# Crop-spraying drone

## Who needs it and why
- Regional plant-protection services buy sprayers by tender and lend them to districts during pest outbreaks.
- They need a battery-electric multirotor drone that sprays small, wet or steep fields where tractors can't go.
- Crews change often, so daily handling has to be simple. Spares must stay available for years.
- Volume: 4,000 a year.
- Price class: middle. Tenders weigh purchase and repair costs together.

## Spraying
- Carries 18.5 litres of mix, up to 20 kg.
- Delivers 6 litres a minute in all, wettable powders included.
- Droplet size can be changed in flight.
- Spray stops without dripping.

## Flight
- Hovers for 0.12 hours with a full load on one charge.
- Draws no more than 5.8 kW in that hover.
- Uses packs of 48.1 V nominal, to suit the services' chargers.
- Holds its row and its height over the crop, and senses obstacles ahead.

## Size and mass
- At most 30 kg with its battery and without liquid, for two people to lift.
- Travels in a load space 1.6 m by 1.6 m and 650 mm high, without dismantling.
- Stands full on a 15 degree slope, with 60 mm of clearance over stubble.

## Environment
- Outdoor use in wet conditions at 0 to 40 °C, among farm chemicals, with a daily wash.
- Electronics enclosures to IP67.

## Service
- Refilling and battery changes need no tools.
- A crew replaces crash-damaged and worn parts in the field with ordinary hand tools.

**Design reasoning**

## What 20 kg asks of the air
I budget 26 kg for the dry aircraft, so it takes off at 46 kg. Each of four rotors then carries 46 × 9.81 / 4 = 113 N. Control needs a reserve, so I size the structure for 210 N a rotor.

Induced power falls as disc area grows, so the load space sets the layout.

| Choice | Taken | Alternative, and why it loses |
|---|---|---|
| Rotors | Four of 1,016 mm, 1,188 mm apart | Six in the same 1.6 m square, with the same 172 mm tip gap, shrink to about 570 mm. Disc area falls from 3.2 to 1.5 m², and induced power rises by about 45 % |
| Transport | Folding blades on fixed arms | Folding arms add four loaded hinges. The outline without blades is already under 1.4 m |
| Tank and battery | Tank reaches over the battery | A tank that stops short of the battery holds only about 17 litres |
| Droplets | Spinning discs | In pressure nozzles droplet size follows flow, and powders clog small orifices |
| Metering | One peristaltic pump per disc | One pump and a splitter would favour the shorter front hoses |

Four rotors have a price: the aircraft can't stay level if one fails. The flight computer must then stop all rotors at once, and keep every flight inside a boundary clear of people, by a distance still to be worked out from height and speed.

## Arms that leave the middle free
The tank's sump passes down through both decks, which lowers the load and the overall height. Arms can't cross there. The front pair enters the frame at 35° and the rear pair at 55° to the cross axis, which leaves the tail free for the battery.

The frame is two 2 mm decks held 56 mm apart by channel beams. Split clamps between the decks grip each arm. A rear arm is the worst case: 210 N × 717 mm = 151 N·m at the clamp's face. A 40 × 1.5 mm tube has a section modulus of 1,683 mm³, so it sees 89 MPa, against a yield of about 240 MPa for 6061-T6. Fatigue at the clamp's edge, where the tube can fret, is still to be worked out and tested. Carbon would save about half a kilogram over four arms, but drawn aluminium suits the price and is easy to drill for its keys.

To change an arm, the crew lifts off the tank, hood and cowl, takes out its key screw, slackens four clamp bolts, frees its leads and hose and slides it out. A rear arm's two antenna leads must also be unplugged under the cowl and cut from their silicone seals.

## Torque at each shaft

| Drive | Needs | Has |
|---|---|---|
| Rotor | Ideal 861 W / 0.65 = 1,325 W; at 2,100 rpm, 6.0 N·m | 6 N·m rated, 11 N·m peak |
| Atomizer | 1.5 l/min flung off a 58 mm disc at 16,000 rpm: 0.025 kg/s × 48.6 m/s × 0.029 m = 0.035 N·m | 0.03 N·m rated, 0.05 N·m peak |
| Pump | Tube squeeze, to be measured | 0.6 N·m rated |

The rotor motor drives directly, without a gearbox. Its shaft runs in two 6002 bearings. Thrust passes from the bell to the shaft's head, then through a circlip into the bearings.

## Blades that fold and hold
At 2,900 rpm a blade of about 0.155 kg, with its centre at 221 mm, pulls 0.155 × 0.221 × 304² = 3,170 N. Two 4 mm plates of 7075 share it, so each pivot hole bears 3,170 / 2 / (5.2 × 4) = 76 MPa. The pivot bolt clamps a steel bush, while acetal washers and a disc spring give the blade steady friction.

At 32,000 blades a year I mould them in glass-filled nylon. The root is 10.2 mm deep, and four flutes core it so that it cools without sinks. The pull alone puts about 20 MPa on the net section at the bore, and lift adds bending; wet nylon bears roughly 40 MPa in fatigue. The bore's edge sees two to three times the pull's stress, 40 to 60 MPa, and a broken blade is thrown. The root must grow wider and deeper there, at the cost of a taller hub, and this joint must pass a spin and fatigue test.

## From tank to droplet
The tank stands on four rubber pads. The deck windows take its side loads, and two spring leaves hold it down. A valve shuts as the tank lifts. Its mating manifold floats on rubber mounts, so the coupling doesn't locate the tank.

Each pump squeezes 3.2 mm of tube wall into a 2.5 mm gap, which also shuts the flow at rest. In the pump, only the tube and its end connectors touch the liquid. One turn sweeps at most 32 mm² × 126 mm = 4.0 ml, or 9.7 l/min for four pumps at 600 rpm. After the rollers' share I expect about 7 l/min.

## Materials and processes

| Pieces | Material | Process, and what it asks |
|---|---|---|
| Arms, skids | 6061-T6 tube | Sawn, or bent in T4 and then aged; drilled in jigs |
| Beams | 6061-T6 | One extruded channel for all six |
| Decks | 6061-T6 | Laser-cut; flat, with clinch nuts |
| Motor mounts, bases, bells, root clamps | A380 | Die-cast with draft; machined where fits matter |
| Blades, leg brackets, battery guide, pump bodies | PA6-GF30 | Moulded; even walls and ribs |
| Pod shells, hood, cowl | ASA | Moulded; weathers well |
| Battery case and head | PC-ABS V0 | Moulded and welded |
| Tank | HDPE, 3 mm | Blow-moulded; rounded edges, necks opened afterwards |
| Atomizer discs, pump rollers | Acetal | Moulded |
| Tank catches | Spring steel 301 | Laser-cut and bent |

I buy the rotor motors' stators and magnets, the atomizer and pump motors, bearings, cells, connectors, radars, antennas, pump tubes and valves' rubber parts.

## Power, signals and hoses
A 13-cell, 18 Ah pack slides down a guide onto two fixed copper blades. Short bus bars feed the four speed controllers. Each controller lies in its motor mount, and a thermal pad leads its heat into the casting.

Power wires, a CAN pair and an 8 × 5 mm hose run inside each arm. The cable hub has a fuse for each pump and a separate 12 V converter for the flight computer. The computer's lead has the hub's only six-way plug, so it can't land on the sensors' supply.

## Building and servicing
The beams, skids, pumps and bus go onto the bottom deck first. Arms with their motors drop into their lower clamps, and the top deck closes the frame. The flight computer, hood, lower pod shells, propellers, battery and tank follow. Three screws open a pump for a new tube.

## Check against the brief
- **18.5 litres, 20 kg:** volume not shown. The tank holds about 18.5 litres only when brimful, necks and grip included, and the dip hose, strainer and valve take some of that. It must grow a little. 20 kg allows mixes up to 1.08 kg/l.
- **6 l/min:** to be tested; about 7 expected.
- **Droplet size:** adjustable by disc speed, but at 6 l/min the rated torque holds only about 13,600 rpm. The finest spray therefore needs less flow. Spectrum to be tested.
- **Powders and dripping:** to be tested.
- **0.12 h:** 865 Wh × 0.8 / 5,800 W = 0.12 h, with no margin; at the likelier 28 kg only 0.12 / 1.07 = 0.11 h, so missed. The larger rotors named below must win it back; to be tested.
- **5.8 kW:** the rotor shafts alone need 4 × 1,325 W = 5.3 kW, which leaves 0.5 kW for motor and controller losses and the electronics. That is tight, and at 28 kg the shafts alone need 5.3 × 1.07 = 5.7 kW, so it is missed. Longer arms and larger rotors must bring it down. The load space leaves 200 mm for them, so at 30 kg the shafts would need 5.3 × (50 / 46)^1.5 × 1,016 / 1,216 = 5.0 kW. That leaves 0.8 kW for losses, still tight, and the motors will need more torque, while the 30 kg limit leaves only about 2 kg for it all. To be tested.
- **48.1 V:** met, 13 cells × 3.7 V.
- **Row, height and obstacles:** two satellite antennas and two radars are fitted; to be tested.
- **30 kg:** to be weighed. The budget is 26 kg, but adding up the pieces and wiring suggests nearer 28 kg. That is 2 kg under the limit, but only by estimate, and would cost about 7 % more hover power, miss both hover targets and take the rotor motors just past their rated torque. Longer arms, larger rotors and stronger motors may use up the rest, so their masses must be added up before release.
- **Load space:** met; under 1.4 m each way with the blades folded inward, and about 550 mm high.
- **Slope:** met. The skids stand 448 mm apart; even with the centre of mass at 400 mm, it tips at atan(224 / 400) = 29°.
- **Clearance:** met, 70 mm under the sump.
- **0 to 40 °C, chemicals, IP67:** to be tested. The rotor motors drain freely; the boards and the bus lie in gasketed rooms. Several bolts, screws and studs pass into these rooms unsealed, such as the clamp bolts that end under the cowl, and need sealing washers.
- **Tool-free changes:** met, as caps, catches and latch work by hand, but the tank must come out before the battery, whose handle lies 3.5 mm beneath it.
- **Field repair:** missed in part. Blades, pump tubes, front arms and skids change with hand tools. The skids are glued into their leg brackets, so a skid and its two brackets change as one spare. Bolt heads between the decks would make that a workshop job, so six screws go in from below, four into captive nuts in the bottom deck and two into a side beam. Two long bolts through the front arm's clamp also hold the front bracket; their nuts lie under the cowl, so the tank, hood and cowl come off first. A new rear arm still needs its antenna leads sealed in again. Sealed connectors at the arm's root must end that; their type and seat are still to be worked out.
- **Spares for years, 4,000 a year:** not shown; the makers of the bought parts must still be asked to commit to both.
- **Price:** not costed; purchase and repair costs are to be worked out together.

Four controllers at their 70 A peak would draw 280 A through a 200 A battery connector. The flight computer therefore holds the pack to 200 A in all, though one rotor may still peak. Even at 28 kg the hover takes about 129 A, which leaves (200 / 129)^(2/3) = 1.34 times its thrust. That is well short of the 210 N a rotor above; if it can't master gusts in flight tests, the connector and pack must carry more. The first tanks also need gauging at the sump's front root, where blowing may leave the wall thin.

The model that follows doesn't yet have the stronger blade roots with their taller hub, the longer arms with larger rotors and stronger motors, the roomier tank, the sealing washers or the antenna leads' connectors. It can't be released without them.

design.py (build123d, millimetres) builds the pieces and their assembly, and ends with product, the parts list, where each made piece names the folder of its shop programs. Its other words: bodies: what moves as one, the first standing still; joins: how the copies of a body hold; joints: a tree, each at 0 in the pose drawn; stops: copies that meet at the end of a range; followers: pushed along until they touch; springs: their two ends; cables: drawn only; order: each copy with the way it comes from, and how far; show: about six seconds of the product at work; bends: pressed aside as the other moves; limbs: a latch, tab or flap that bends as part of its piece; carries: the load of its use; yearly: how many are made in a year; spec: the ratings, loads, sizes and flows of such a product; drives: what moves each axis; tools: tool points with their payload; balances: it walks, flies, swims or balances; harnesses: wires and cables with their ends, holds and runs, cut to length. Part 1 of 5:

FILE: design.py
"""Crop-spraying quadcopter: 1,680 mm wheelbase, 18.5 litre tank, four spinning-disc atomizers. The nose points to +y."""
import functools
import math

from build123d import *


# Layout
ROTOR_XY = 594
ARM_Z = 290
ARM_D, ARM_WALL = 40, 1.5
FRONT_SWEEP, REAR_SWEEP = 35, -55  # heading of the right-hand arms
FRONT_CLAMP, REAR_CLAMP = 521, 726  # rotor axis to the root clamp's outer bolts
CLAMP_PITCH = 55
ARM_START, ARM_TAIL = 44, 14  # the tube begins this far from the rotor axis and ends this far past the inner bolts
PEG_D, POD_PEG = 6, 58  # cast pegs key the tube in the pod, where it is bent least
KEY_D = 5  # a screw from the top deck keys its root; without it the arm slides out of the slackened clamp
CUFF_D, CUFF_L = 46, 76  # sleeves on the rear arms' roots
ANTENNA_AT = 550  # from the rear rotor axes
ANTENNA_SEATS, ANTENNA_SCREWS = (40, 39), [(x, y) for x in (-12, 12) for y in (-25, 25)]
ANTENNA_DUCT, ANTENNA_DUCT_W, ANTENNA_PORT = 57, 6, 6.2  # the leads pass round the tube and enter on its neutral axis
STUD_D, STUD_L, STUD_WALL = 10, 8, 4  # the antennas' M10 x 1 studs
CORNERS = ("front right", "front left", "rear left", "rear right")
HANDS = (1, -1, -1, 1)  # the side of each corner
PROPELLER_ANGLES = (98, 29, -45, -46)
SPIN = (1, -1, 1, -1)  # 1 is anticlockwise from above
DRAFT, CAST_DRAFT = 1, 2
CLEAR = {3: 3.4, 4: 4.5, 5: 5.5}
PITCH = {3: 0.5, 4: 0.7}
CLINCH = {3: (4.2, 6.3, 1.5), 4: (5.4, 7.9, 2), 5: (6.4, 8.7, 2)}  # self-clinching nuts: shank, body, height
PILOT = 2.4  # for 2.9 mm thread-forming screws
INSERT_HOLE = 4  # for M3 heat-set inserts

# Pod: x outward along the arm, z up from the arm's axis
POD_PLAN = [(56, 30), (22, 58), (-32, 58), (-58, 32)]
POD_WALL, POD_TOP, POD_BELT, POD_BOTTOM, POD_TAPER = 2, 29, 14, -50, 25
NECK_SECTION = [(33.5, 0), (33, 16), (20, 27.5)]
NECK_END, COLLAR_END, COLLAR_D = -74, -86, 51
BEAD_D, BEAD_TOP = 106, 32  # round the bell's foot
PANEL_X, PANEL_W, PANEL_TOP, PANEL_FOOT, PANEL_RISE = -5, 36, 13, -11, 0.6
GRILLE_Y, GRILLE_SLOT, GRILLE_PITCH, GRILLE_SLOTS = 44.8, (2.6, 6), 4.6, 7  # a grille in each side of the belly
FLUE_PCD, FLUE_SLOT, FLUE_ANGLES = 97.6, (3, 16), range(-132, 133, 24)  # the bell draws the air up past the mount's fins and through these
SPLIT = 0.5  # half of the gap that lets a clamp squeeze its tube
MOUNT_D, MOUNT_TOP, MOUNT_PLATE, MOUNT_BORE = 96, 27, 4, 46
SADDLE_FROM, SADDLE_TO, SADDLE_EAR = -70, -46, 10
SADDLE_SCREWS = [(x, y) for x in (-65, -51) for y in (-25, 25)]
MOTOR_PCD, SHELL_PCD, BELLY_PCD, STEM_PCD, RETAINER_PCD = 57, 82, 102, 54, 39
BELLY_ANGLES = (60, 120, 240, 300)
BUMPER_SCREWS, BUMPER_SCREW_Z, BUMPER_SEAT, BUMPER_LUG = (-14, 14), 5.5, 62, 53.9
BUMPER_FACETS = [((80, 0, 0), 12, 0), ((70, 43, 0), 50, 0), ((62, 47, 0), 86, 0), ((48, 0, 21), 0, 77), ((48, 0, -21), 0, -77),
                 ((48, 0, 21), 0, 88), ((48, 0, -21), 0, -88), ((55, 48, 13), 78, 45), ((55, 48, -13), 78, -45)]
WING_FACETS = [((24, 60.5, 0), 80, 0), ((60, 50, 0), 35, 0), ((62, 0, 0), 0, 0), ((24, 0, 10), 0, 88), ((24, 0, -10), 0, -88)]
WING_START = 23
BOARD_T = 1.6
ESC_D, ESC_FROM, ESC_TO, ESC_Z = 85, -38, 33, 17
ESC_SCREWS = [(x, y) for x in (-12, 12) for y in (-36, 36)]
ESC_INLETS, ESC_OUTLETS = [(-21, 9), (-21, -9)], [(13, y) for y in (-13, 0, 13)]  # M4 screw terminals
TERMINAL_W, TERMINAL_H, TERMINAL_PIN, TERMINAL_PIN_HOLE = 7, 6, 1.13, 1.85  # a square pin stands under each corner
HEAT_PAD, HEAT_PAD_X, HEAT_PAD_T, HEAT_GAP = (9, 39), 28.6, 1.3, 1  # the board squeezes the pad to the gap
PHASE_X, PHASE_PITCH, PHASE_SLOT = 38, 8, (7.5, 27)
POWER_HOLE, SIGNAL_HOLE = 5.4, 2.4  # in seals, for one AWG10 wire and for a thin lead
BASE_SEAL, BASE_SEAL_SEAT = 1.5, (50.2, 1.15)  # O-ring round the motor's pilot
CUP_BORE, ARCH_FROM, ARCH_TO, ARCH_PORTS = 90.4, -43.7, -39.4, [(9, 7), (-9, 7), (0, 4)]  # the controller's room, and its wall toward the arm
CUP_SEAL_T, CUP_SEAL_GAP = 1.5, 1.2
CUP_LID_T, CUP_WELL_D, CUP_WELL_FROM, CUP_WELL_END, CUP_PORT = 3, 86, -10, -16, (6, 3, 8.5)
CUP_LID_Z = SPLIT - CUP_SEAL_GAP
BELLY_SEAT = CUP_LID_Z - CUP_LID_T

# Motor, in the pod's coordinates
BELL_D, BELL_FROM, BELL_TO, BELL_WEB = 98, 31.5, 80, 3.5
COVER_TOP, COVER_SLOTS, COVER_SCREWS = 90, 30, [(0, -33), (0, 33)]
STATOR_D, STATOR_BORE, STATOR_FROM, STATOR_TO = 82, 40, 38, 66
MAGNET_D, AIR_GAP = 92, 0.5
SHAFT_D, SHAFT_SEAT, SHAFT_PILOT, SHAFT_END, SHAFT_HEAD = 15, 16, 12, 26, 92
BEARING_D, BEARING_W, BEARING_Z = 32, 9, (29, 57)  # 6002 ball bearings
WAVE_T = 1  # fitted height of the wave washer under the bearings
CIRCLIP_D, CIRCLIP_W = 14.3, 1.1  # groove to DIN 471
BASE_D, BASE_FROM, BASE_TO, BASE_FLANGE = 68, 25, 68, 6
FACING = 0.4  # stock on the cast bell's hub and propeller seats

# Propeller
PROPELLER_D = 1016
HUB_Z, HUB_T, HUB_GAP, HUB_W, HUB_R = 94, 4, 15, 31, 14
PIVOT_X, PIVOT_HOLE, BUSH_D, WASHER_D, WASHER_T = 40, 5.2, 10, 26, 2
BUSH_L, DISC_SPRING_H = HUB_GAP, 0.8  # the bolt clamps the bush between the plates; a disc spring, squeezed to this, gives the blade its friction
ROOT_T = HUB_GAP - 2 * WASHER_T - DISC_SPRING_H
FOLD = (-102, 106)  # of an anticlockwise blade
HUB_SCREWS = [(x, y) for x in (-18, 18) for y in (-9, 9)]
BLADE_Z = HUB_Z + HUB_T + WASHER_T + ROOT_T / 2
CHORD_STATIONS = (0, 0.02, 0.1, 0.3, 0.55, 0.8, 1)
ROOT_R, ROOT_CROWN, ROOT_GATE = 16, 1, -15.5  # the root's round end, and the flat for its gate
SEAT_R, SEAT_BLEND = 16.5, (36, 8)  # the root's faces are flat round the washers, and sweep out to this radius and rise
FLUTE_W, FLUTE_R, FLUTE_DRAFT = 2, 0.9, 2  # four flutes core the root out from below, and leave ribs along the pull
FLUTE_BEND, FLUTE_FLOOR = 10.3, 0.3  # the outer two join in a bend behind the bush
# Points on each flute's floor, from the eye to where it runs out of the underside
FLUTES = [[(0, FLUTE_BEND, FLUTE_FLOOR), (14, 9.6, 0.7), (62, 13.5, 4), (92, 16, 2)],
          [(8, 3.4, 1.2), (68, 7, 3.5), (94, 9, 0)],
          [(8, -3.4, 1.2), (68, 0.5, 1), (94, 2.5, -2)],
          [(0, -FLUTE_BEND, FLUTE_FLOOR), (14, -9.6, 0), (66, -6.5, -1.5), (92, -4.5, -4.5)]]
TAIL_T = 0.9  # of the trailing edge
# From the pivot: station, leading edge, chord, pitch angle, thickness, height of the leading edge, thickness of the trailing edge
BLADE_ROWS = [(-20, 15.5, 29.5, 0, 18, 0, 7), (4, 15.5, 29, 0, 18, 0, 7), (18, 14, 29.5, 1, 12, 0, 4), (42, 22, 50, 14, 8.2, 4, 1.5), (84, 30, 90, 21, 6.2, 11, TAIL_T),
              (125, 31, 87, 18, 6, 11, TAIL_T), (235, 28, 70, 12, 5.4, 11, TAIL_T), (360, 22, 51, 9, 3.8, 13, TAIL_T), (440, 17, 38, 7, 2.6, 15, TAIL_T),
              (458, 14, 34, 7, 2.4, 15, TAIL_T), (PROPELLER_D / 2 - PIVOT_X, 3, 20, 7, 2.4, 6, TAIL_T)]

# Atomizer, in the pod's coordinates
STEM_D, STEM_END, STEM_FLANGE_D, STEM_WALL = 34, -109, 64, 2.5
FEED_H, FEED_Z, FEED_BORE, HOSE_X = 8, -113, 3.8, -23
FEED_BALL = 4
SPINNER_D, SPINNER_H, SPINNER_SHAFT, SPINNER_SCREWS = 27, 40, 5, [(0, -11), (0, 11)]
DISC_D, DISC_Z, DISC_TEETH = 58, -123, 48
HOSE_D, HOSE_BORE, BARB_L, BARB_PASSAGE = 8, 5, 11, 3.5

# Frame
DECK_T, BEAM_H, BEAM_W, BEAM_WEB, BEAM_FLANGE = 2, 56, 16, 3, 6
FLOOR_Z, ROOF_Z = ARM_Z - BEAM_H / 2, ARM_Z + BEAM_H / 2  # the decks' inner faces
BELLY_Z, TOP_Z = FLOOR_Z - DECK_T, ROOF_Z + DECK_T
DECK_PLAN = [(119, -58), (157, -29), (213, 11), (168, 78), (168, 236), (197, 274), (157, 330), (108, 356)]
TAIL_PLAN = [(60, -238), (62, -260), (78, -281), (128, -281), (146, -263), (146, -217), (119, -146)]
CLAMP_BOLT, CLAMP_END = 26, 9
ROOT_BOLTS = [(x, s * CLAMP_BOLT) for x in (0, -CLAMP_PITCH) for s in (-1, 1)]
ROOT_KEY = [(-CLAMP_PITCH, 0)]
CROSS_Y, CROSS_L, CROSS_SCREWS = (-76, 346), 160, (-60, 0, 60)
SIDE_FROM, SIDE_TO, SIDE_BEVEL = -275, 10, 25
SIDE_SCREWS, GUIDE_SCREWS, SIDE_TIES, CROSS_PORTS = (-135, -70, 0), (-168, -228), (-125, -50, -10), (-25, 25)
WAIST_X, WAIST_Y, WAIST_L, WAIST_SCREWS = 159, 160, 172, (-78, -50, 50, 78)  # shear webs between the front and the rear root clamps
CROSS_KEYHOLES = [(40, -16), (40, -2), (-33, -16)]  # a driver reaches the front bus bar's screws
CATCH_Y, CATCH_W, CATCH_T, CATCH_R, CATCH_SCREWS = -22, 22, 0.8, 3.2, (-5.5, 5.5)  # two leaves hold the tank down with about 70 N
CATCH_PRELOAD = 7  # degrees by which a free leaf leans further in than it sits
CATCH_PATH = [(114, -0.4), (92.5, -0.4), (92.5, -32), (84.5, -40), (92.5, -48)]  # from the deck's underside
NOSE_W, NOSE_FROM, NOSE_TO, NOSE_FLANGE = 150, 312, 462, 18
NOSE_BOLTS = [(-45, 322), (45, 322)]
RADAR_SIZE, RADAR_Y, RADAR_SCREWS = (96, 26, 40), 446, [(-30, 0), (30, 0)]
ALTIMETER_SIZE, ALTIMETER_Y, ALTIMETER_SCREWS = (70, 56, 20), 394, [(-26, 0), (26, 0)]
PAD_T, PAD_D, PADS = 6, 24, [(x * s, y) for x, y in ((118, -30), (131, 100)) for s in (-1, 1)]
GROMMET_HOLE, GROMMET_BORE, GROMMET_D, GROMMET_LIP = 25, 19, 30, 2  # stock grommet for a 2 mm panel
BUFFER_D, BUFFER_H, BUFFER_STUD, BUFFER_NUT = 10, 10, 6, 4.6  # stock vibration mounts, stud below and thread above
BELLY_GROMMETS = [(-17, 192), (17, 192)]
LEVEL_Y, LEVEL_SCREWS = 84, [(-19, 0), (19, 0)]

# Landing gear
SKID_D, SKID_WALL, SKID_R, SLEEVE_D, SLEEVE_L = 25, 1.5, 50, 30, 40
LEG_LEAN, LEG_AT, LEG_REAR_Y = 25, 566, -252
SOCKET_D, SOCKET_END, SOCKET_FLOOR, SOCKET_BOLT, SOCKET_SEAT, BRACKET_T = 31, -60, -14, -48, 17, 4
BRACKET_FLANGE = [(21, 10), (-4, 34), (-50, 42), (-60, 40), (-60, 28), (-49, 22)]
LIMITER_D, LIMITER_HEAD = 8, (10, 1)  # headed sleeves take the bolts' preload off the nylon, and bear on the deck round the captive nuts' holes
BRACKET_HOLES = [(-10, 26), (-10, -26), (-52, 34), (-52, -34)]

# Tail: heights from the bottom deck
GUIDE_H, GUIDE_WALL, GUIDE_FRONT, TAIL_Y, TAIL_RECESS = 78, 3, -152, -240, 76
GUIDE_FACETS = [((147, 0, 0), 0, 20), ((122, GUIDE_FRONT, 0), 20, 1), ((0, -282, 0), -90, 17), ((138, -272, 0), -45, 24), ((0, 0, GUIDE_H), 0, 90)]
TAIL_SIZE, TAIL_MID, TAIL_GASKET, LENS_H, LENS_DEPTH = (116, 94, 40), 38, 1.4, 27, 24
GASKET_T, GASKET_STOP, GASKET_PORT = 2, 5.4, 3  # foam, squeezed until the housing's stops bear; it closes round the lamp's wires
TAIL_FLANGE, TAIL_PORT_Y, LATCH_SLOT_Y = 2.3, -24, -231.6
TAIL_SCREWS = [(x, y) for x in (-67, 67) for y in (-6, 26)]
EYE_D, EYE_WIRE, EYE_FOOT = 19, 4, 1.5  # eye straps beside the lamp
LAMP_SIZE, LAMP_Y, LAMP_Z, LAMP_SCREWS = (96, 56), 13, 8, [(-40, -20), (40, -20)]

# Battery: heights from the rim of its case
BATTERY_W, BATTERY_T, BATTERY_H, BATTERY_WALL = 176, 90, 249, 2.5
FLOOR_RIBS, FLOOR_RIB_H = range(-48, 49, 16), 3.5
SHOE_W, SHOE_H, SHOE_SOLE, SHOE_LEAD, SHOE_RAMP, SHOE_SUNK = 24, 26, 7, 30, 8, 1  # sloped below and above, so that it passes the guide both ways
BATTERY_Y, BATTERY_Z = -167, FLOOR_Z + GUIDE_H
HEAD_W, HEAD_T, HEAD_H, HEAD_WALL = 178, 92, 48, 3
WELL_W, WELL_T, WELL_FLARE, WELL_RELIEF = 175.6, 89.6, (4, 9), 3  # the guide's throat, its mouth, and the decks' edges behind it
LEDGE_W, LEDGE_T, SEAT_PEGS, SEAT_PEG_D = 196, 4, [(-99, -34), (99, -34)], 5.6  # the head sits on the guide
HORN_X = 101
HANDLE_SCREWS = [(x, 0) for x in (-76, -62, 62, 76)]
BUTTON_AT, BUTTON_D, BUTTON_L = [(70, -29)], 12, 14  # behind the tank, where a finger reaches it
LATCH_SCREWS, LATCH_DEPTH = [(x, z) for x in (-25, 25) for z in (14, 36)], 18
CELLS_SIZE, GUARD_Y = (162, 78, 206), -20  # the protection board stands on the cells, behind this line
PLUG_SIZE, PLUG_Z, PLUG_SCREWS, PLUG_FUNNEL = (44, 32, 24), -29, (-28, 28), 1.5
BUS_Y, BUS_T, BUS_GAP, BUS_TOP, BUS_FOOT = -103, 4, 8, 33, 4
BUS_BLADE_X, BUS_BLADE_W, BUS_BLADE_TOP, BUS_BEVEL, BUS_BEVEL_ANGLE = 9, 12, 55, 1.2, 20
BUS_BLADES = [(s * BUS_BLADE_X, -s * (BUS_GAP + BUS_T) / 2) for s in (1, -1)]
BUS_SCREWS = [(x, z) for x in (-40, 33) for z in (12, 26)]
SOCKET_SCREWS, LUG_T, LOCK_WASHER_T = [(-68, 0), (68, 0)], 1, 0.5
BUS_COVER, BUS_COVER_WALL, BUS_COVER_SCREWS, BUS_BOSS_CORE = (124, 38.4, 35.6), 2.2, [(-26, 0), (26, 0)], 19
BUS_SEAL_X, BUS_SEAL_Z, BUS_SEAL_T, BUS_SEAL = 53.5, 18.7, 6, (35, 30.4)  # foam ends, which the cover squeezes
BUS_LANE, THIN_LANE, THIN_SIDES = 11.4, (13, 19), {1: (-1,), -1: (-1, 1)}  # where the arms' wires and the thin leads pass them
RAIL_X, RAIL_SECTION = (-56, -44, 44, 56), [(-18.6, 34), (-18.5, 42), (-9.5, 60), (-6, 60), (8, 34)]  # ribs on the cover lead the battery's front in
CONTACT_SIZE, CONTACT_Y = (10, 4.4, 9), -14  # the pack's data contacts
FUSE_SIZE, FUSE_Y, FUSE_LEADS = (11, 30, 30), -150, (-3, 9)  # in the left side beam

# Tank: heights from its underside
TANK_Z, TANK_WALL, TANK_R = TOP_Z + PAD_T, 3, 9
TANK_PLAN = [((138, -88, 0), -34, 0), ((155, 115, 0), -5, 0), ((155, 115, 0), 41, 0), ((0, 215, 0), 90, 0)]
TANK_ROOF = [((0, -188, 0), -90, 0), ((0, 0, 0), 0, -90), ((0, 0, 160), 0, 90), ((155, 115, 98), 0, 53), ((138, -88, 118), -34, 16),
             ((0, -188, 138), -90, 4), ((155, 115, 104), 41, 45), ((0, 215, 125), 90, 45)]
RIDGE_TOP = 186
TANK_NOTCH = [(-116, 74), (-180, 78), (-200, 92), (-260, 92), (-260, -40), (-116, -40)]  # clears the battery
RIDGE_FACETS = [((56, -140, 160), 4, 25), ((0, -184, 160), -90, 4), ((36, -172, 160), -45, 12), ((0, 0, RIDGE_TOP), 0, 90), ((0, 20, 160), 90, 50), ((0, 0, 125), 0, -90)]
SUMP_FACETS = [((88, 0, 0), 0, 0), ((0, -62, 0), -90, 0), ((0, 70, 0), 90, 0), ((88, 50, 0), 45, 0), ((88, -48, 0), -45, 0),
               ((88, 0, -228), 0, -80), ((0, 70, -222), 90, -70), ((0, 0, 40), 0, 90)]
GRIP_W, GRIP_OUTLINE = 34, [(-12, 140), (8, 220), (112, 220), (186, 140)]
GRIP_EYE = [(26, 163), (33, 193), (101, 193), (129, 163)]
FILLER_Y, FILLER_D, FILLER_TOP = -138, 76, 207
VENT_Y, VENT_D, VENT_TOP, LINER_D = -52, 56, 216, 62
UMBRELLA_D, UMBRELLA_STEM, AIR_HOLE, AIR_PCD = 24, 3.5, 4, 14  # lets 10 litres of air a minute in
TETHER_AT, TETHER_LUG = (-187, 172), (11, 4)
DENT_R, DENT_DEPTH, DENT_Z = 6, 2.6, -104.7  # in the sump's sides, for the catches
DRAIN_Y, DRAIN_D, DRAIN_END = -10, 36, -256
STRAINER_D, STRAINER_H = 22, 16  # passes the outlet
DIP_D, DIP_BORE, DIP_BARB_L, DIP_PASSAGE = 14, 10, 14, 8  # the dip hose feeds all four pumps
CAP_H, CAP_WALL, SEAL_BORE, SEAL_T, SEAL_SQUEEZE, SIEVE_WALL, SIEVE_RIM = 21, 2.5, 62, 2, 0.6, 1.5, 72
CAP_LEAD, CAP_STARTS, THREAD_SPAN, LUG_SPAN = 24, 4, 58, 24
THREAD_W, THREAD_H, THREAD_SLOPE, THREAD_DROP = 3, 2.2, 0.4, 15
FILLER_CAP_Z, VENT_CAP_Z = FILLER_TOP + SEAL_T - SEAL_SQUEEZE, VENT_TOP + SEAL_T - SEAL_SQUEEZE
OUTLET_Y, OUTLET_D, OUTLET_END = 125, 31, -14
OUTLET_THREAD, NIPPLE_THREAD, THREAD_RELIEF = (27, 2), (16, 1.5), 2  # valve, dip hose and strainer unscrew for cleaning
VALVE_TOP, VALVE_COLLAR, OUTLET_SEAL_T, OUTLET_SEAL_GAP, NIPPLE_L, NIPPLE_COLLAR, SEAT_T = 10, 34, 3, 2.4, 7, 4, 2
VALVE_D, VALVE_BORE, VALVE_L, VALVE_FLANGE, PIN_TOP, POPPET_H, POPPET_LIFT = 20, 13, 26, 8, 14.5, 6, 3.5
SPRING_D, SPRING_WIRE, SPRING_L, SPRING_FREE = 12, 1, 16.5, 26  # 8 N on the shut valve
MANIFOLD_Z, MANIFOLD_PORTS, MANIFOLD_REACH, MANIFOLD_SCREWS = 278, (-5.5, 5.5), 28, [(0, -20), (0, 20)]

# Pumps: z along the shaft from the gearbox's face, y up
PUMP_X, PUMP_Y, PUMP_Z = 84, (95, 163), 209
PUMP_RACE, PUMP_WALL, PUMP_FLOOR, PUMP_TOP, PUMP_PORT = 24.8, 2.5, 4.5, 24.5, 29
PUMP_TUBE_D, PUMP_TUBE_BORE, PUMP_TUBE_R, PUMP_TUBE_Z = 9.6, 6.4, 20, 16
ROLLER_D, ROLLER_PCD, ROLLER_PIN, ROLLER_FROM, ROLLER_L = 14.6, 30, 6, 9.4, 14.6  # the rollers squeeze the tube's two walls by about a fifth
GEARBOX_D, GEARBOX_L, GEARBOX_PCD, GEARBOX_BOSS, PUMP_SHAFT = 36, 56, 28, 22, 8
LID_SCREWS = [(-21, -21), (21, -21), (0, 28)]
HANGER_W, HANGER_LEG, HANGER_DROP, HANGER_SCREWS = 108, 24, 18, [(-22, -14), (22, -14)]

# Nose: heights from the top deck
HOOD_WALL = 2.5
HOOD_ROOF = [((0, 320, 118), 90, 60), ((163, 395, 20), 39, 55)]
HOOD_FACETS = [((0, 220, 132), 90, 82), ((70, 220, 132), 15, 65), ((122, 195, 110), -3, 20), ((166, 0, -85), 0, 1.5), ((166, 398, -85), 39, 1.5), ((0, 487, -85), 90, 1.5)]
HOOD_TRIM = [(150, 96), (232, 88), (262, 46), (325, 20), (342, 4), (350, -85), (398, -85), (420, -30), (500, -14)]
HOOD_SCREWS = [(x, y) for x in (-45, 45) for y in (244, 300)]
COWL_H, COWL_WALL, COWL_LUG = 88, 2, 3.5
COWL_FACETS = [((160, 130, 0), 5, 20), ((0, 339, 0), 90, 2), ((0, 132, 0), -90, 30), ((0, 0, COWL_H), 0, 90), ((140, 322, 0), 50, 12)]
COWL_SCREWS = [(s * WAIST_X, WAIST_Y + WAIST_SCREWS[2]) for s in (-1, 1)] + [(x, CROSS_Y[1]) for x in CROSS_SCREWS[::2]]
COWL_RIM, COWL_GASKET = [(69.5, 218), (144, 132), (160, 132), (143.5, 319), (119.5, 339)], (2.5, -5)  # its gasket reaches this far out and in
BREATHER_AT, BREATHER_D = [(0, 246)], 14  # a membrane keeps the barometer at the outside pressure
COMPUTER_Y, COMPUTER_BOARD, COMPUTER_BOARD_Z, COMPUTER_H = 286, (100, 76), 4, 14
COMPUTER_BOARD_SCREWS = [(x, y) for x in (-30, 30) for y in (-33, 33)]
COMPUTER_SCREWS = [(x, y) for x in (-62, 62) for y in (-26, 26)]
DISTRIBUTOR_Y, DISTRIBUTOR_BOARD, DISTRIBUTOR_BOARD_Z = 264, (84, 80), 5
DISTRIBUTOR_SCREWS = [(x, y) for x in (-37, 37) for y in (-35, 35)]
TRAY_SIZE, TRAY_WALL, TRAY_FOAM = (109, 105, 52), 2.5, (8, 6)  # its rim seals against the top deck, under the cowl
HATCH, HATCH_Y = (92, 81), 267.5  # in the top deck, over the hub
# Notches in the tray's rim, in which the leads are bedded in silicone: heading of the wall, place along it, width
TRAY_PORT_Z = 47.3
TRAY_PORTS = {"front right CAN": (0, 20, 2.6), "front left CAN": (180, -20, 2.6), "rear right CAN": (0, -22, 2.6), "rear left CAN": (180, 22, 2.6),
              "Right RTK antenna": (0, -29, 2), "Left RTK antenna": (180, 29, 2), "Right Link antenna": (0, -35, 2), "Left Link antenna": (180, 35, 2),
              "Lamp": (0, -9, 3.2), "Level sensor": (180, 8, 2.6), "Obstacle radar": (90, -25, 3), "Terrain radar": (90, 25, 3), "Hub supply": (-90, -34, 5.2),
              "front right pump": (-90, 8, 4), "front left pump": (-90, -8, 4), "rear right pump": (-90, 23, 4), "rear left pump": (-90, -23, 4)}


def polar(r, angle):
    return r * math.cos(math.radians(angle)), r * math.sin(math.radians(angle))


def circle_of(pcd, count, start=0):
    return [polar(pcd / 2, start + 360 * k / count) for k in range(count)]


def tan(angle):
    return math.tan(math.radians(angle))


MOTOR_SCREWS = circle_of(MOTOR_PCD, 4, 45)
SHELL_SCREWS = circle_of(SHELL_PCD, 4, 45)
BELLY_SCREWS = [polar(BELLY_PCD / 2, a) for a in BELLY_ANGLES]
STEM_SCREWS = circle_of(STEM_PCD, 3)
RETAINER_SCREWS = circle_of(RETAINER_PCD, 3)
GEARBOX_SCREWS = circle_of(GEARBOX_PCD, 4, 45)
BELL_VENTS = circle_of(68, 6)
ROLLERS = circle_of(ROLLER_PCD, 3, -90)

PODS = [Location((sx * ROTOR_XY, sy * ROTOR_XY, ARM_Z), (0, 0, heading))
        for sx, sy, heading in ((1, 1, FRONT_SWEEP), (-1, 1, 180 - FRONT_SWEEP), (-1, -1, 180 - REAR_SWEEP), (1, -1, REAR_SWEEP))]
ROOTS = (FRONT_CLAMP, FRONT_CLAMP, REAR_CLAMP, REAR_CLAMP)
CLAMPS = [pod * Pos(-root, 0, 0) for pod, root in zip(PODS, ROOTS)]
LEG_X, LEG_FRONT_Y = (ROTOR_XY - v for v in polar(LEG_AT, FRONT_SWEEP))
LEGS = [Location((sx * LEG_X, y, BELLY_Z), (0, 0, heading))
        for sx, y, heading in ((1, LEG_FRONT_Y, FRONT_SWEEP), (-1, LEG_FRONT_Y, 180 - FRONT_SWEEP), (-1, LEG_REAR_Y, 180 + FRONT_SWEEP), (1, LEG_REAR_Y, -FRONT_SWEEP))]
SOCKETS = [leg * Rot(0, -LEG_LEAN, 0) for leg in LEGS]


def point(place, x=0, y=0, z=0):
    return list((place * Pos(x, y, z)).position)


def way(place, x=0, y=0, z=0):
    return list((place * Pos(x, y, z)).position - place.position)


CLAMP_BOLTS = [tuple(point(clamp, x, y)[:2]) for clamp in CLAMPS for x, y in ROOT_BOLTS]
LEG_HOLES = [[tuple(point(leg, u, v)[:2]) for u, v in BRACKET_HOLES] for leg in LEGS]
KEY_SCREWS = [tuple(point(clamp, *ROOT_KEY[0])[:2]) for clamp in CLAMPS]
SIDE_X = LEG_HOLES[3][1][0]  # the side beams' screw line runs through two holes of each rear leg bracket
GUIDE_HOLES = [(s * SIDE_X, y) for s in (-1, 1) for y in GUIDE_SCREWS]
LEG_SCREWS = [LEG_HOLES[2][0], LEG_HOLES[2][3], LEG_HOLES[3][1], LEG_HOLES[3][2]]
LEG_BOLTS = [*LEG_HOLES[0][2:], *LEG_HOLES[1][2:], *LEG_HOLES[2][1:3], LEG_HOLES[3][0], LEG_HOLES[3][3]]
LEG_L = (BELLY_Z - SLEEVE_D / 2) / math.cos(math.radians(LEG_LEAN))  # from the deck to the corner of the skid
LEG_SPLAY = math.degrees(math.asin(way(SOCKETS[0], z=-1)[1]))
SKID_L = LEG_FRONT_Y - LEG_REAR_Y + 2 * polar(LEG_L, LEG_SPLAY)[1]
HANGER_Y = sum(PUMP_Y) / 2
HANGERS = [Plane((s * PUMP_X, HANGER_Y, PUMP_Z), x_dir=(0, s, 0), z_dir=(s, 0, 0)).location for s in (1, -1)]
PUMPS = [Plane((s * PUMP_X, y, PUMP_Z), x_dir=(0, s, 0), z_dir=(s, 0, 0)).location for s, y in ((1, PUMP_Y[1]), (-1, PUMP_Y[1]), (-1, PUMP_Y[0]), (1, PUMP_Y[0]))]
HANGER_HOLES = [tuple(point(hanger, x, 0, z)[:2]) for hanger in HANGERS for x, z in HANGER_SCREWS]
CUT, KEEP = Mode.SUBTRACT, Mode.INTERSECT
AXIS = [(0, 0)]


# Features

def outline(points, radius=0, plane=Plane.XY):
    with BuildSketch(plane) as sketch:
        Polygon(*points, align=None)
        if radius:
            fillet(sketch.vertices(), radius)
    return sketch.sketch.face()


def oblong(width, length, radius, at=(0, 0)):
    with BuildSketch() as sketch:
        with Locations(at):
            RectangleRounded(width, length, radius) if radius else Rectangle(width, length)
    return sketch.sketch.face()


def both_sides(half):
    """A whole outline from its right half."""
    return [*half, *((-x, y) for x, y in reversed(half))]


def turned(profile, mode=Mode.ADD, at=(0, 0)):
    """Revolves a profile of (radius, z) about an upright axis."""
    revolve(Pos(*at) * outline(profile, plane=Plane.XZ), Axis((*at, 0), (0, 0, 1)), mode=mode)


def pad(face, start, end, draft=0, mode=Mode.ADD, plane=Plane.XY):
    """Extrudes a sketch from one height over the plane to another; it narrows by the draft on its way."""
    face = face if face.normal_at().Z > 0 else -face
    rise = (0, 0, abs(end - start))
    solid = Solid.extrude_taper(face, rise, draft) if draft else Solid.extrude(face, rise)
    add(plane.offset(start).location * (solid if end > start else solid.mirror(Plane.XY)), mode=mode)


def bosses(spots, d, start, end, draft=0, mode=Mode.ADD, plane=Plane.XY):
    """Round bosses, d across at the start; they narrow by the draft toward the end."""
    height, base = abs(end - start), Plane((0, 0, start), z_dir=(0, 0, end - start))
    boss = Solid.make_cone(d / 2, d / 2 - height * tan(draft), height, base) if draft else Solid.make_cylinder(d / 2, height, base)
    add([plane.location * Pos(*spot) * boss for spot in spots], mode=mode)


def holes(spots, d, start, end, draft=0, plane=Plane.XY):
    bosses(spots, d, start, end, draft, CUT, plane)


def faceted(facets, radius, inset=0):
    """A body between facets (point, heading, elevation of the normal) and their mirror images in x, with rounded edges; inset gives the room behind a wall."""
    core, shrink = Solid.make_box(2000, 2000, 2000, Plane((-1000, -1000, -1000))), max(radius, inset)
    for (x, y, z), heading, elevation in facets:
        flat, up = polar(1, elevation)
        nx, ny = polar(flat, heading)
        for s in (1, -1) if abs(nx) > 1e-6 else (1,):
            normal = Vector(s * nx, ny, up)
            core = core.split(Plane(Vector(s * x, y, z) - normal * shrink, z_dir=normal), Keep.BOTTOM)
    return core.offset_3d(None, shrink - inset) if shrink > inset else core


def ring(outside, inside, height):
    with BuildPart() as piece:
        with BuildSketch():
            Circle(outside / 2)
            Circle(inside / 2, mode=CUT)
        extrude(amount=height)
    return piece.part


def flatted(d, across):
    """A shaft's section with one flat."""
    with BuildSketch() as sketch:
        Circle(d / 2)
        with Locations((across, 0)):
            Rectangle(d, d, mode=CUT)
    return sketch.sketch.face()


# Standard parts

@functools.cache
def make_screw(name):
    """ISO4762 cap, ISO7380 button or TAPPING pan head; the origin lies under the head."""
    kind, size = name.split()
    d, length = map(float, size.lstrip("M").split("x"))
    head, high, key = {"ISO4762": {3: (5.5, 3, 2.5), 4: (7, 4, 3), 5: (8.5, 5, 4)}, "ISO7380": {3: (5.7, 1.65, 2), 4: (7.6, 2.2, 2.5), 5: (9.5, 2.75, 3)},
                       "TAPPING": {2.9: (5.5, 2.4, 2)}}[kind][d]
    crown = [(head / 2, 0.9 * high), (0.45 * head, high)] if kind == "ISO4762" else [(head / 2, 0.25 * high), (0.29 * head, high)]
    tip = [(0.3, -length), (d / 2, 0.8 * d - length)] if kind == "TAPPING" else [(0.38 * d, -length), (d / 2, 0.12 * d - length)]
    with BuildPart() as screw:
        turned([(0, -length), *tip, (d / 2, 0), (head / 2, 0), *crown, (0, high)])
        with BuildSketch(Plane.XY.offset(high)):
            RegularPolygon(key / 2, 6, major_radius=False)
        extrude(amount=-0.55 * high, mode=CUT)
    return screw.part


@functools.cache
def make_locknut(d):
    """ISO10511."""
    flats, body, high = {3: (5.5, 2.4, 4), 4: (7, 3.2, 5), 5: (8, 4.7, 6.2)}[d]
    with BuildPart() as nut:
        with BuildSketch():
            RegularPolygon(flats / 2, 6, major_radius=False)
        extrude(amount=body)
        bosses(AXIS, flats - 0.5, body, high, 15)
        holes(AXIS, d, 0, high)
    return nut.part


def make_clinch_nut(d):
    """Its body stands on the sheet at z = 0."""
    shank, body, high = CLINCH[d]
    with BuildPart() as nut:
        turned([(d / 2, -0.9), (shank / 2, -0.9), (shank / 2, 0), (body / 2, 0), (body / 2, high), (d / 2, high)])
    return nut.part


def make_panel_nut(d, flats):
    with BuildPart() as nut:
        with BuildSketch():
            RegularPolygon(flats / 2, 6, major_radius=False)
            Circle(d / 2, mode=CUT)
        extrude(amount=3)
    return nut.part


def make_limiter():
    (head, high), knurl = LIMITER_HEAD, LIMITER_D / 2 + 0.04
    with BuildPart() as limiter:
        turned([(2.7, -high), (head / 2, -high), (head / 2, 0), (knurl, 0), (knurl, BRACKET_T - 1), (knurl - 0.15, BRACKET_T), (2.7, BRACKET_T)])
    return limiter.part


def barb(bore, length, base=0):
    """The outside (radius, z) of a nipple for a hose of that bore, from its root to its tip."""
    r, tip = bore / 2, base + length
    return [(r + 0.1, base), (r + 0.1, tip - 5), (r + 0.6, tip - 5), (r, tip)]


def make_ball(d):
    with BuildPart() as ball:
        Sphere(d / 2)
    return ball.part


def make_o_ring(bore, cord):
    with BuildPart() as seal:
        Torus((bore + cord) / 2, cord / 2)
    return seal.part


def make_circlip():
    """DIN 471, 15 x 1."""
    with BuildPart() as clip:
        with BuildSketch():
            with Locations((0, 0.4)):
                Circle(8.9)
            with Locations((0, -7.5)):
                Rectangle(10, 6)
            Circle(10.7, mode=KEEP)
            Circle(CIRCLIP_D / 2, mode=CUT)
            Rectangle(3.3, 12, align=(Align.CENTER, Align.MAX), mode=CUT)
            with Locations((-3.3, -8.4), (3.3, -8.4)):
                Circle(0.85, mode=CUT)
        extrude(amount=1)
    return clip.part


def make_grommet(hole, bore, d):
    """The panel's outer face lies at z = 0."""
    with BuildPart() as grommet:
        with Locations((0, 0, GROMMET_LIP / 2), (0, 0, -DECK_T - GROMMET_LIP / 2)):
            Cylinder(d / 2, GROMMET_LIP)
        fillet(grommet.edges(), 0.4 * GROMMET_LIP)
        bosses(AXIS, hole, -DECK_T, 0)
        holes(AXIS, bore, -DECK_T - GROMMET_LIP, GROMMET_LIP)
        fillet(grommet.edges().filter_by(GeomType.CIRCLE).filter_by(lambda e: abs(e.radius - bore / 2) < 0.01), 0.2 * GROMMET_LIP)
    return grommet.part


def make_disc_spring():
    """DIN 2093 C 20, at its fitted height; it is 1.15 high when free."""
    with BuildPart() as disc:
        turned([(10, 0), (10, 0.5), (5.1, DISC_SPRING_H), (5.1, DISC_SPRING_H - 0.5)])
    return disc.part


def make_insert():
    """A flanged heat-set insert for M3; its flange lies on the wall at z = 0."""
    knurl = INSERT_HOLE / 2 + 0.04
    with BuildPart() as insert:
        turned([(1.5, -2.4), (knurl - 0.15, -2.4), (knurl, -1.8), (knurl, 0), (3, 0), (3, 1), (1.5, 1)])
    return insert.part


def make_buffer_stud(d):
    """The lower plate of a vibration mount, which stands on z = 0."""
    with BuildPart() as plate:
        turned([(0, -BUFFER_STUD), (0.38 * d, -BUFFER_STUD), (d / 2, 0.12 * d - BUFFER_STUD), (d / 2, 0), (BUFFER_D / 2, 0), (BUFFER_D / 2, 1), (0, 1)])
    return plate.part


def make_buffer_body(d):
    with BuildPart() as body:
        bosses(AXIS, BUFFER_D, 1, BUFFER_H - 1)
        holes(AXIS, 1.5 * d, BUFFER_H - BUFFER_NUT - 0.5, BUFFER_H)
    return body.part


def make_buffer_nut(d):
    with BuildPart() as plate:
        bosses(AXIS, BUFFER_D, BUFFER_H - 1, BUFFER_H)
        bosses(AXIS, 1.5 * d, BUFFER_H - BUFFER_NUT - 0.5, BUFFER_H)
        holes(AXIS, d, BUFFER_H - BUFFER_NUT, BUFFER_H)
    return plate.part


# Arms and pods

def arm_tube(root, antenna):
    """Along -x from the rotor axis."""
    with BuildPart() as arm:
        with BuildSketch(Plane.YZ.offset(-ARM_START)):
            Circle(ARM_D / 2)
            Circle(ARM_D / 2 - ARM_WALL, mode=CUT)
        extrude(amount=ARM_START - root - CLAMP_PITCH - ARM_TAIL)
        for x, d, plane in arm_holes(root, antenna):
            holes([(-x, 0)], d, -ARM_D, ARM_D, plane=plane)
    return arm.part


def arm_holes(root, antenna):
    """(distance from the rotor axis, diameter, plane) of each cross hole."""
    return [(POD_PEG, PEG_D + 0.2, Plane.XY), (root + CLAMP_PITCH, KEY_D + 0.2, Plane.XY)] + [(ANTENNA_AT, ANTENNA_PORT, Plane.XZ)] * antenna


def make_front_arm():
    return arm_tube(FRONT_CLAMP, False)


def make_rear_arm():
    return arm_tube(REAR_CLAMP, True)


def make_arm_grommet():
    """Guards the wires and the hose at the tube's inner end"""
    r = ARM_D / 2 - ARM_WALL
    with BuildPart() as grommet:
        turned([(r - 1, -2.5), (r + 1.9, -2.5), (r + 2, 0), (r + 0.5, 0), (r + 0.38, 7), (r - 0.6, 8), (r - 1.8, 8), (r - 2, 0), (r - 1.9, -1.5)])
    return grommet.part


def make_arm_cuff():
    return ring(CUFF_D, ARM_D + 0.05, CUFF_L)


def half_barrel(d, start, end, base, draft):
    """The upper half of a barrel along x, with drafted ends."""
    with BuildPart() as barrel:
        bosses(AXIS, d, start - 1, end + 1, plane=Plane.YZ)
        pad(oblong(end - start, 2 * d, 0, ((start + end) / 2, 0)), base, d, draft, KEEP)
    return barrel.part


def make_root_clamp(cast=False):
    """One half of the arm's socket; four bolts through both decks draw a pair onto the tube."""
    top = BEAM_H / 2
    with BuildPart() as clamp:
        add(half_barrel(ARM_D + 6, -CLAMP_PITCH - CLAMP_END, CLAMP_END, SPLIT, 1.5))
        bosses(ROOT_BOLTS, 13, SPLIT, top, 1.5)
        for x in (0, -CLAMP_PITCH):
            pad(oblong(4.5, 2 * CLAMP_BOLT, 0, (x, 0)), SPLIT, top, 1.5)
        pad(oblong(CLAMP_PITCH, 4.5, 0, (-CLAMP_PITCH / 2, 0)), SPLIT, top, 1.5)
        bosses(ROOT_KEY, 2 * KEY_D + 1.5, SPLIT, top, 1.5)
        holes(AXIS, ARM_D, -CLAMP_PITCH - CLAMP_END - 1, CLAMP_END + 1, plane=Plane.YZ)
        holes(ROOT_BOLTS, CLEAR[5], top, SPLIT, -1.5)
        if not cast:
            holes(ROOT_KEY, KEY_D, SPLIT, top)
    return clamp.part


def cut_disc(d, start, radius=0):
    """A disc without what lies behind x = start."""
    with BuildSketch() as sketch:
        Circle(d / 2)
        split(bisect_by=Plane.YZ.offset(start))
        if radius:
            fillet(sketch.vertices().group_by(Axis.X)[0], radius)
    return sketch.sketch.face()


def controller_room():
    with BuildPart() as room:
        pad(cut_disc(CUP_BORE, ARCH_TO), SPLIT, MOUNT_TOP - MOUNT_PLATE, CAST_DRAFT)
    return room.part

def make_motor_mount(cast=False):
    """A finned cup that carries the motor, houses and cools the speed controller and saddles the arm"""
    r, under = MOUNT_D / 2, MOUNT_TOP - MOUNT_PLATE
    with BuildPart() as mount:
        bosses(AXIS, MOUNT_D, SPLIT, MOUNT_TOP, 1.5)
        add(half_barrel(ARM_D + 8, SADDLE_FROM, -36, SPLIT, 1.5))
        pad(oblong(32, 57, 0, (-49, 0)), SPLIT, 6, CAST_DRAFT)
        bosses(SADDLE_SCREWS, 9, SPLIT, SPLIT + SADDLE_EAR, CAST_DRAFT)
        with Locations(*(Rot(0, 0, s * a) for a in (34, 44, 76, 85, 95, 104) for s in (1, -1))):
            pad(oblong(7, 2.8, 0, (r + 2, 0)), SPLIT, 16, CAST_DRAFT)
        for y in BUMPER_SCREWS:
            pad(oblong(10, 7, 0, (BUMPER_LUG - 5, y)), SPLIT, 2 * BUMPER_SCREW_Z - SPLIT, 1.5)
        with Locations(*(Rot(0, 0, a) for a in BELLY_ANGLES)):
            pad(oblong(12, 7.6, 3.5, (BELLY_PCD / 2 - 2.2, 0)), SPLIT, 14, CAST_DRAFT)
        add(controller_room(), mode=CUT)
        bosses(ESC_SCREWS, 7, under, ESC_Z, 3)
        pad(oblong(HEAT_PAD[0] + 0.6, HEAT_PAD[1] + 0.6, 1.5, (HEAT_PAD_X, 0)), under, ESC_Z + HEAT_GAP, 3)
        pad(oblong(4, HEAT_PAD[1] - 5, 1, (HEAT_PAD_X + 0.4, 0)), MOUNT_TOP, under - 1, 4, CUT)
        holes(AXIS, ARM_D, SADDLE_FROM - 1, -ARM_START + 0.5, plane=Plane.YZ)
        holes(AXIS, ARM_D, -ARM_START, -30, plane=Plane.YZ)
        bosses([(-POD_PEG, 0)], PEG_D, ARM_D / 2 + 1, ARM_D / 2 - ARM_WALL, 3)
        pad(oblong(*PHASE_SLOT, 3, (PHASE_X, 0)), under, MOUNT_TOP, 3, CUT)
        if cast:
            holes(AXIS, MOUNT_BORE - 0.8, under, MOUNT_TOP, 3)
        else:
            holes(AXIS, MOUNT_BORE, under, MOUNT_TOP)
            holes(AXIS, BASE_SEAL_SEAT[0], MOUNT_TOP - BASE_SEAL_SEAT[1], MOUNT_TOP)
            holes(MOTOR_SCREWS, CLEAR[4], under, MOUNT_TOP)
            holes(SHELL_SCREWS, 3, under, MOUNT_TOP)
            holes(ESC_SCREWS, 3, ESC_Z, MOUNT_TOP)
            holes(BELLY_SCREWS, 3, SPLIT, SPLIT + 10)
            holes(SADDLE_SCREWS, 4, SPLIT, SPLIT + SADDLE_EAR)
            holes([(y, BUMPER_SCREW_Z) for y in BUMPER_SCREWS], 3, 40, BUMPER_LUG, plane=Plane.YZ)
    return mount.part


def make_phase_grommet():
    """Seals the mount's slot round the three phase leads; its flange lies at z = 0"""
    w, length = PHASE_SLOT
    with BuildPart() as grommet:
        pad(oblong(w + 1.6, length + 3, 3, (0.6, 0)), 0, 1.5, DRAFT)
        pad(oblong(w + 0.3, length + 0.3, 3), 0, -MOUNT_PLATE - 0.5, DRAFT)
        holes([(0, n * PHASE_PITCH) for n in (-1, 0, 1)], POWER_HOLE, 1.5, -MOUNT_PLATE - 0.5)
    return grommet.part


def make_controller_seal():
    """A gasket under the mount's rim, with a block that fills its arch; a knife slit to each hole lets the wires in"""
    with BuildPart() as seal:
        pad(cut_disc(MOUNT_D, ARCH_FROM), CUP_LID_Z, CUP_LID_Z + CUP_SEAL_T)
        pad(cut_disc(CUP_BORE, ARCH_TO), CUP_LID_Z, CUP_LID_Z + CUP_SEAL_T, mode=CUT)
        add(half_barrel(ARM_D + 0.8, ARCH_FROM + 0.1, ARCH_TO - 0.1, 0, DRAFT))
        holes(ARCH_PORTS[:2], POWER_HOLE, ARCH_FROM, ARCH_TO, plane=Plane.YZ)
        holes(ARCH_PORTS[2:], SIGNAL_HOLE, ARCH_FROM, ARCH_TO, plane=Plane.YZ)
    return seal.part


def cup_well(wall=0):
    with BuildPart() as well:
        pad(cut_disc(CUP_WELL_D - 2 * wall, CUP_WELL_FROM + wall, 6 - wall), CUP_LID_Z, CUP_WELL_END + wall, CAST_DRAFT)
    return well.part


def make_controller_lid():
    """Shuts the mount from below, on four stops; the hose passes under it"""
    with BuildPart() as lid:
        pad(cut_disc(MOUNT_D + 2, ARCH_FROM), CUP_LID_Z, BELLY_SEAT, DRAFT)
        bosses(BELLY_SCREWS, 8, CUP_LID_Z, BELLY_SEAT, DRAFT)
        bosses(BELLY_SCREWS, 5.8, CUP_LID_Z, SPLIT)
        add(cup_well())
        add(cup_well(DECK_T), mode=CUT)
        holes(BELLY_SCREWS, CLEAR[3], BELLY_SEAT, SPLIT)
        holes(AXIS, CUP_PORT[0], CUP_WELL_END, CUP_WELL_END + DECK_T)
    return lid.part


def make_saddle_cap():
    """Drawn the same way up as the saddle that it closes"""
    with BuildPart() as cap:
        add(half_barrel(ARM_D + 6, SADDLE_FROM, SADDLE_TO, SPLIT, 1.5))
        pad(oblong(14, 57, 0, (-POD_PEG, 0)), SPLIT, 5, CAST_DRAFT)
        bosses(SADDLE_SCREWS, 9, SPLIT, SPLIT + SADDLE_EAR, CAST_DRAFT)
        holes(AXIS, ARM_D, SADDLE_FROM - 1, SADDLE_TO + 1, plane=Plane.YZ)
        bosses([(-POD_PEG, 0)], PEG_D, ARM_D / 2 + 1, ARM_D / 2 - ARM_WALL, 3)
        holes(SADDLE_SCREWS, CLEAR[4], SPLIT + SADDLE_EAR, SPLIT, -CAST_DRAFT)
    return cap.part


def pod_plan(inset):
    with BuildSketch() as plan:
        add(outline([*POD_PLAN, *((x, -y) for x, y in reversed(POD_PLAN))]))
        if inset:
            offset(amount=-inset, kind=Kind.INTERSECTION)
    return plan.sketch.face()


def pod_neck(wall):
    """The neck round the arm's clamp and the collar round the tube, upper half."""
    (wide, _), (waist, knee), (crown, top) = NECK_SECTION
    with BuildPart() as neck:
        pad(outline(both_sides([(wide - wall, 0), (waist - wall, knee - wall / 2), (crown - wall / 2, top - wall)])), NECK_END - 1, -20, plane=Plane.YZ)
        pad(oblong(-2 * (NECK_END + wall), 100, 0), 0, top + 1, DRAFT, KEEP)
        add(half_barrel(COLLAR_D - 2 * wall, COLLAR_END + wall, NECK_END + 10, 0, DRAFT))
    return neck.part


@functools.cache
def pod_top(wall=0):
    bead = BEAD_D / 2 - wall
    with BuildPart() as top:
        pad(pod_plan(wall), 0, POD_TOP, DRAFT)
        fillet([e for e in top.edges() if abs(e.tangent_at().Z) > 0.9], 6 - wall)
        turned([(0, 0), (70 - wall, 0), (70 - wall, 9 - wall / 2), (bead + 0.4, 24 - wall / 2), (bead, POD_TOP - wall), (0, POD_TOP - wall)], KEEP)
        add(pod_neck(wall))
    return top.part


@functools.cache
def pod_belly(wall=0):
    knee, depth = POD_BELT - wall / 4, -POD_BOTTOM - wall
    with BuildPart() as belly:
        pad(pod_plan(wall), 0, -knee, DRAFT)
        pad(pod_plan(wall + knee * tan(DRAFT)), -knee, -depth, POD_TAPER)
        fillet([e for e in belly.edges() if e.center().Z < -1], 6 - wall)
        add(pod_neck(wall).mirror(Plane.XY))
    return belly.part


def side_panels():
    return oblong(PANEL_W, 2 * (POD_PLAN[1][1] + PANEL_RISE), 0.5, (PANEL_X, 0))


def make_upper_pod_shell():
    bead = BEAD_D / 2
    with BuildPart() as shell:
        add(pod_top())
        pad(side_panels(), 0, PANEL_TOP, DRAFT)
        turned([(bead - POD_WALL, POD_TOP), (bead, POD_TOP), (bead - 0.2, BEAD_TOP - 0.6), (bead - 0.8, BEAD_TOP), (bead - POD_WALL + 0.1, BEAD_TOP)])
        add(pod_top(POD_WALL), mode=CUT)
        with Locations(*(Rot(0, 0, a) for a in FLUE_ANGLES)):
            pad(oblong(*FLUE_SLOT, 1.2, (FLUE_PCD / 2, 0)), MOUNT_TOP, POD_TOP, mode=CUT)
        holes(AXIS, BASE_D + 1, MOUNT_TOP, POD_TOP)
        pad(oblong(18, PHASE_SLOT[1] + 3.6, 3, (PHASE_X - 3.5, 0)), MOUNT_TOP, POD_TOP, mode=CUT)
        holes(SHELL_SCREWS, CLEAR[3], MOUNT_TOP, POD_TOP)
        holes(AXIS, ARM_D + 0.6, COLLAR_END - 1, NECK_END, plane=Plane.YZ)
        for y in BUMPER_SCREWS:
            pad(oblong(8, 4.6, 0, (POD_PLAN[0][0], y)), 0, BUMPER_SCREW_Z + 2, 3, CUT)
    return shell.part


def make_lower_pod_shell():
    floor = POD_BOTTOM + POD_WALL
    with BuildPart() as wells:
        bosses(BELLY_SCREWS, 10, BELLY_SEAT, POD_BOTTOM, -DRAFT)
        add(pod_belly(POD_WALL / 2), mode=KEEP)
    with BuildPart() as shell:
        add(pod_belly())
        pad(side_panels(), 0, PANEL_FOOT, DRAFT)
        add(pod_belly(POD_WALL), mode=CUT)
        add(wells.part)
        holes(BELLY_SCREWS, 6.4, BELLY_SEAT - POD_WALL, POD_BOTTOM, -DRAFT)
        holes(BELLY_SCREWS, CLEAR[3], BELLY_SEAT - POD_WALL, BELLY_SEAT)
        with GridLocations(GRILLE_PITCH, 2 * GRILLE_Y, GRILLE_SLOTS, 2):
            pad(oblong(*GRILLE_SLOT, 0, (PANEL_X, 0)), POD_BOTTOM, POD_BOTTOM / 2, DRAFT, CUT)
        bosses(STEM_SCREWS, 6.2, floor, floor + 6, DRAFT)
        holes(STEM_SCREWS, PILOT, POD_BOTTOM, floor + 6)
        holes(AXIS, 16, POD_BOTTOM, floor)  # atomizer lead and drain
        holes([(HOSE_X, 0)], HOSE_D + 3, POD_BOTTOM, floor)
        holes(AXIS, ARM_D + 0.6, COLLAR_END - 1, NECK_END, plane=Plane.YZ)
    return shell.part


@functools.cache
def bumper_body(wall=0):
    with BuildPart() as body:
        for facets in (BUMPER_FACETS, WING_FACETS):
            along_y = [((y, x, z), 90 - heading, elevation) for (x, y, z), heading, elevation in facets]
            add(faceted([*along_y, ((0, 10, 0), -90, 0)], 2, wall).rotate(Axis.Z, -90))
        pad(oblong(58 + 2 * wall, 17 + 2 * wall, 4 + wall), 85, 68 - wall, 4, CUT, Plane.YZ)  # recess across the nose
        split(bisect_by=Plane.YZ.offset(WING_START))
    return body.part


def make_pod_bumper():
    screws = [(y, BUMPER_SCREW_Z) for y in BUMPER_SCREWS]
    with BuildPart() as wells:
        bosses(screws, 10.4, 80, POD_PLAN[0][0] - 1, DRAFT, plane=Plane.YZ)
        add(bumper_body(POD_WALL / 2), mode=KEEP)
    with BuildPart() as bumper:
        add(bumper_body())
        for y in (-35, 35):  # two ribs run over the top and the underside
            pad(outline([(46, -22), (70, -17), (70, 17), (46, 22), (30, 22.5), (30, -22.5)]), y - 1.5, y + 1.5, plane=Plane.XZ)
        add(bumper_body(POD_WALL), mode=CUT)
        add(wells.part)
        add([pod_top(), pod_belly()], mode=CUT)
        holes(screws, 6.2, BUMPER_SEAT, 85, -DRAFT, Plane.YZ)
        holes(screws, CLEAR[3], BUMPER_LUG, BUMPER_SEAT, plane=Plane.YZ)
    return bumper.part


def make_speed_controller():
    with BuildPart() as board:
        bosses(AXIS, ESC_D, 0, BOARD_T)
        pad(oblong(ESC_TO - ESC_FROM, ESC_D + 2, 0, ((ESC_FROM + ESC_TO) / 2, 0)), 0, BOARD_T, mode=KEEP)
        holes(ESC_SCREWS, 3.2, 0, BOARD_T)
        holes(ESC_INLETS + ESC_OUTLETS, 4.3, 0, BOARD_T)
        with Locations(*ESC_INLETS, *ESC_OUTLETS):
            with GridLocations(TERMINAL_W - TERMINAL_PIN, TERMINAL_W - TERMINAL_PIN, 2, 2):
                holes(AXIS, TERMINAL_PIN_HOLE, 0, BOARD_T)
    return board.part


def make_board_terminal():
    with BuildPart() as block:
        pad(oblong(TERMINAL_W, TERMINAL_W, 0), 0, TERMINAL_H)
        with GridLocations(TERMINAL_W - TERMINAL_PIN, TERMINAL_W - TERMINAL_PIN, 2, 2):
            pad(oblong(TERMINAL_PIN, TERMINAL_PIN, 0), 0, -2.5)
        holes(AXIS, 4, 0, TERMINAL_H)
    return block.part


def make_thermal_pad():
    with BuildPart() as piece:
        pad(oblong(*HEAT_PAD, 1), 0, HEAT_PAD_T)
    return piece.part


# Motors

def motor_base_profile():
    spigot, tower, seat, flange = MOUNT_BORE / 2, STATOR_BORE / 2 - 0.02, BEARING_D / 2, MOUNT_TOP + BASE_FLANGE
    return [(seat + 0.5, BASE_FROM), (spigot - 0.5, BASE_FROM), (spigot - 0.04, BASE_FROM + 0.5), (spigot - 0.04, MOUNT_TOP), (BASE_D / 2, MOUNT_TOP), (BASE_D / 2, flange),
            (spigot, flange), (spigot, STATOR_FROM), (tower, STATOR_FROM), (tower, BASE_TO - 1), (tower - 1, BASE_TO), (seat - 2, BASE_TO), (seat - 2, STATOR_TO),
            (seat, STATOR_TO), (seat, BASE_FROM + 0.5)]


def make_motor_base():
    """Both bearings stand in one bore against the lip at its top"""
    with BuildPart() as base:
        turned(motor_base_profile())
        holes(MOTOR_SCREWS, 4, MOUNT_TOP, MOUNT_TOP + BASE_FLANGE)
        holes(RETAINER_SCREWS, 3, BASE_FROM, BASE_FROM + 9)
    return base.part


def make_bearing_cover():
    """A wave washer on its spigot holds the outer rings up against the base's lip"""
    r, spigot, top = MOUNT_BORE / 2 - 0.5, BEARING_D / 2 - 0.1, BEARING_Z[0] - WAVE_T
    with BuildPart() as cover:
        turned([(0, BASE_FROM - 2), (r - 0.1, BASE_FROM - 2), (r, BASE_FROM), (spigot, BASE_FROM), (spigot - 0.2, top), (spigot - 2, top), (spigot - 2.3, BASE_FROM), (0, BASE_FROM)])
        holes(RETAINER_SCREWS, CLEAR[3], BASE_FROM - 2, BASE_FROM, -3)
    return cover.part


def make_bearing_spacer():
    return ring(BEARING_D - 0.2, BEARING_D - 4, BEARING_Z[1] - BEARING_Z[0] - BEARING_W)


def make_inner_spacer():
    """The press that fits the shaft bears on the lower inner ring and through this on the upper, not on the balls"""
    return ring(SHAFT_D + 3.8, SHAFT_D + 0.2, BEARING_Z[1] - BEARING_Z[0] - BEARING_W)


def motor_shaft_profile():
    journal, seat, groove, pilot = SHAFT_D / 2 + 0.005, SHAFT_SEAT / 2 + 0.025, BEARING_Z[0] - CIRCLIP_W, SHAFT_PILOT / 2 - 0.05
    return [(1.4, SHAFT_END), (journal - 0.5, SHAFT_END), (journal, SHAFT_END + 0.5), (journal, groove), (CIRCLIP_D / 2, groove), (CIRCLIP_D / 2, BEARING_Z[0]), (journal, BEARING_Z[0]),
            (journal, STATOR_TO + 1), (seat, STATOR_TO + 3), (seat, SHAFT_HEAD), (10, SHAFT_HEAD), (10, HUB_Z - 0.2), (pilot, HUB_Z - 0.2), (pilot, HUB_Z + HUB_T), (pilot - 1, HUB_Z + HUB_T + 1), (0, HUB_Z + HUB_T + 1)]


def make_motor_shaft():
    """Pressed through the bell; the thrust hangs on its head and on the circlip"""
    with BuildPart() as shaft:
        turned([(0, SHAFT_END + 2.5), *motor_shaft_profile()])
    return shaft.part
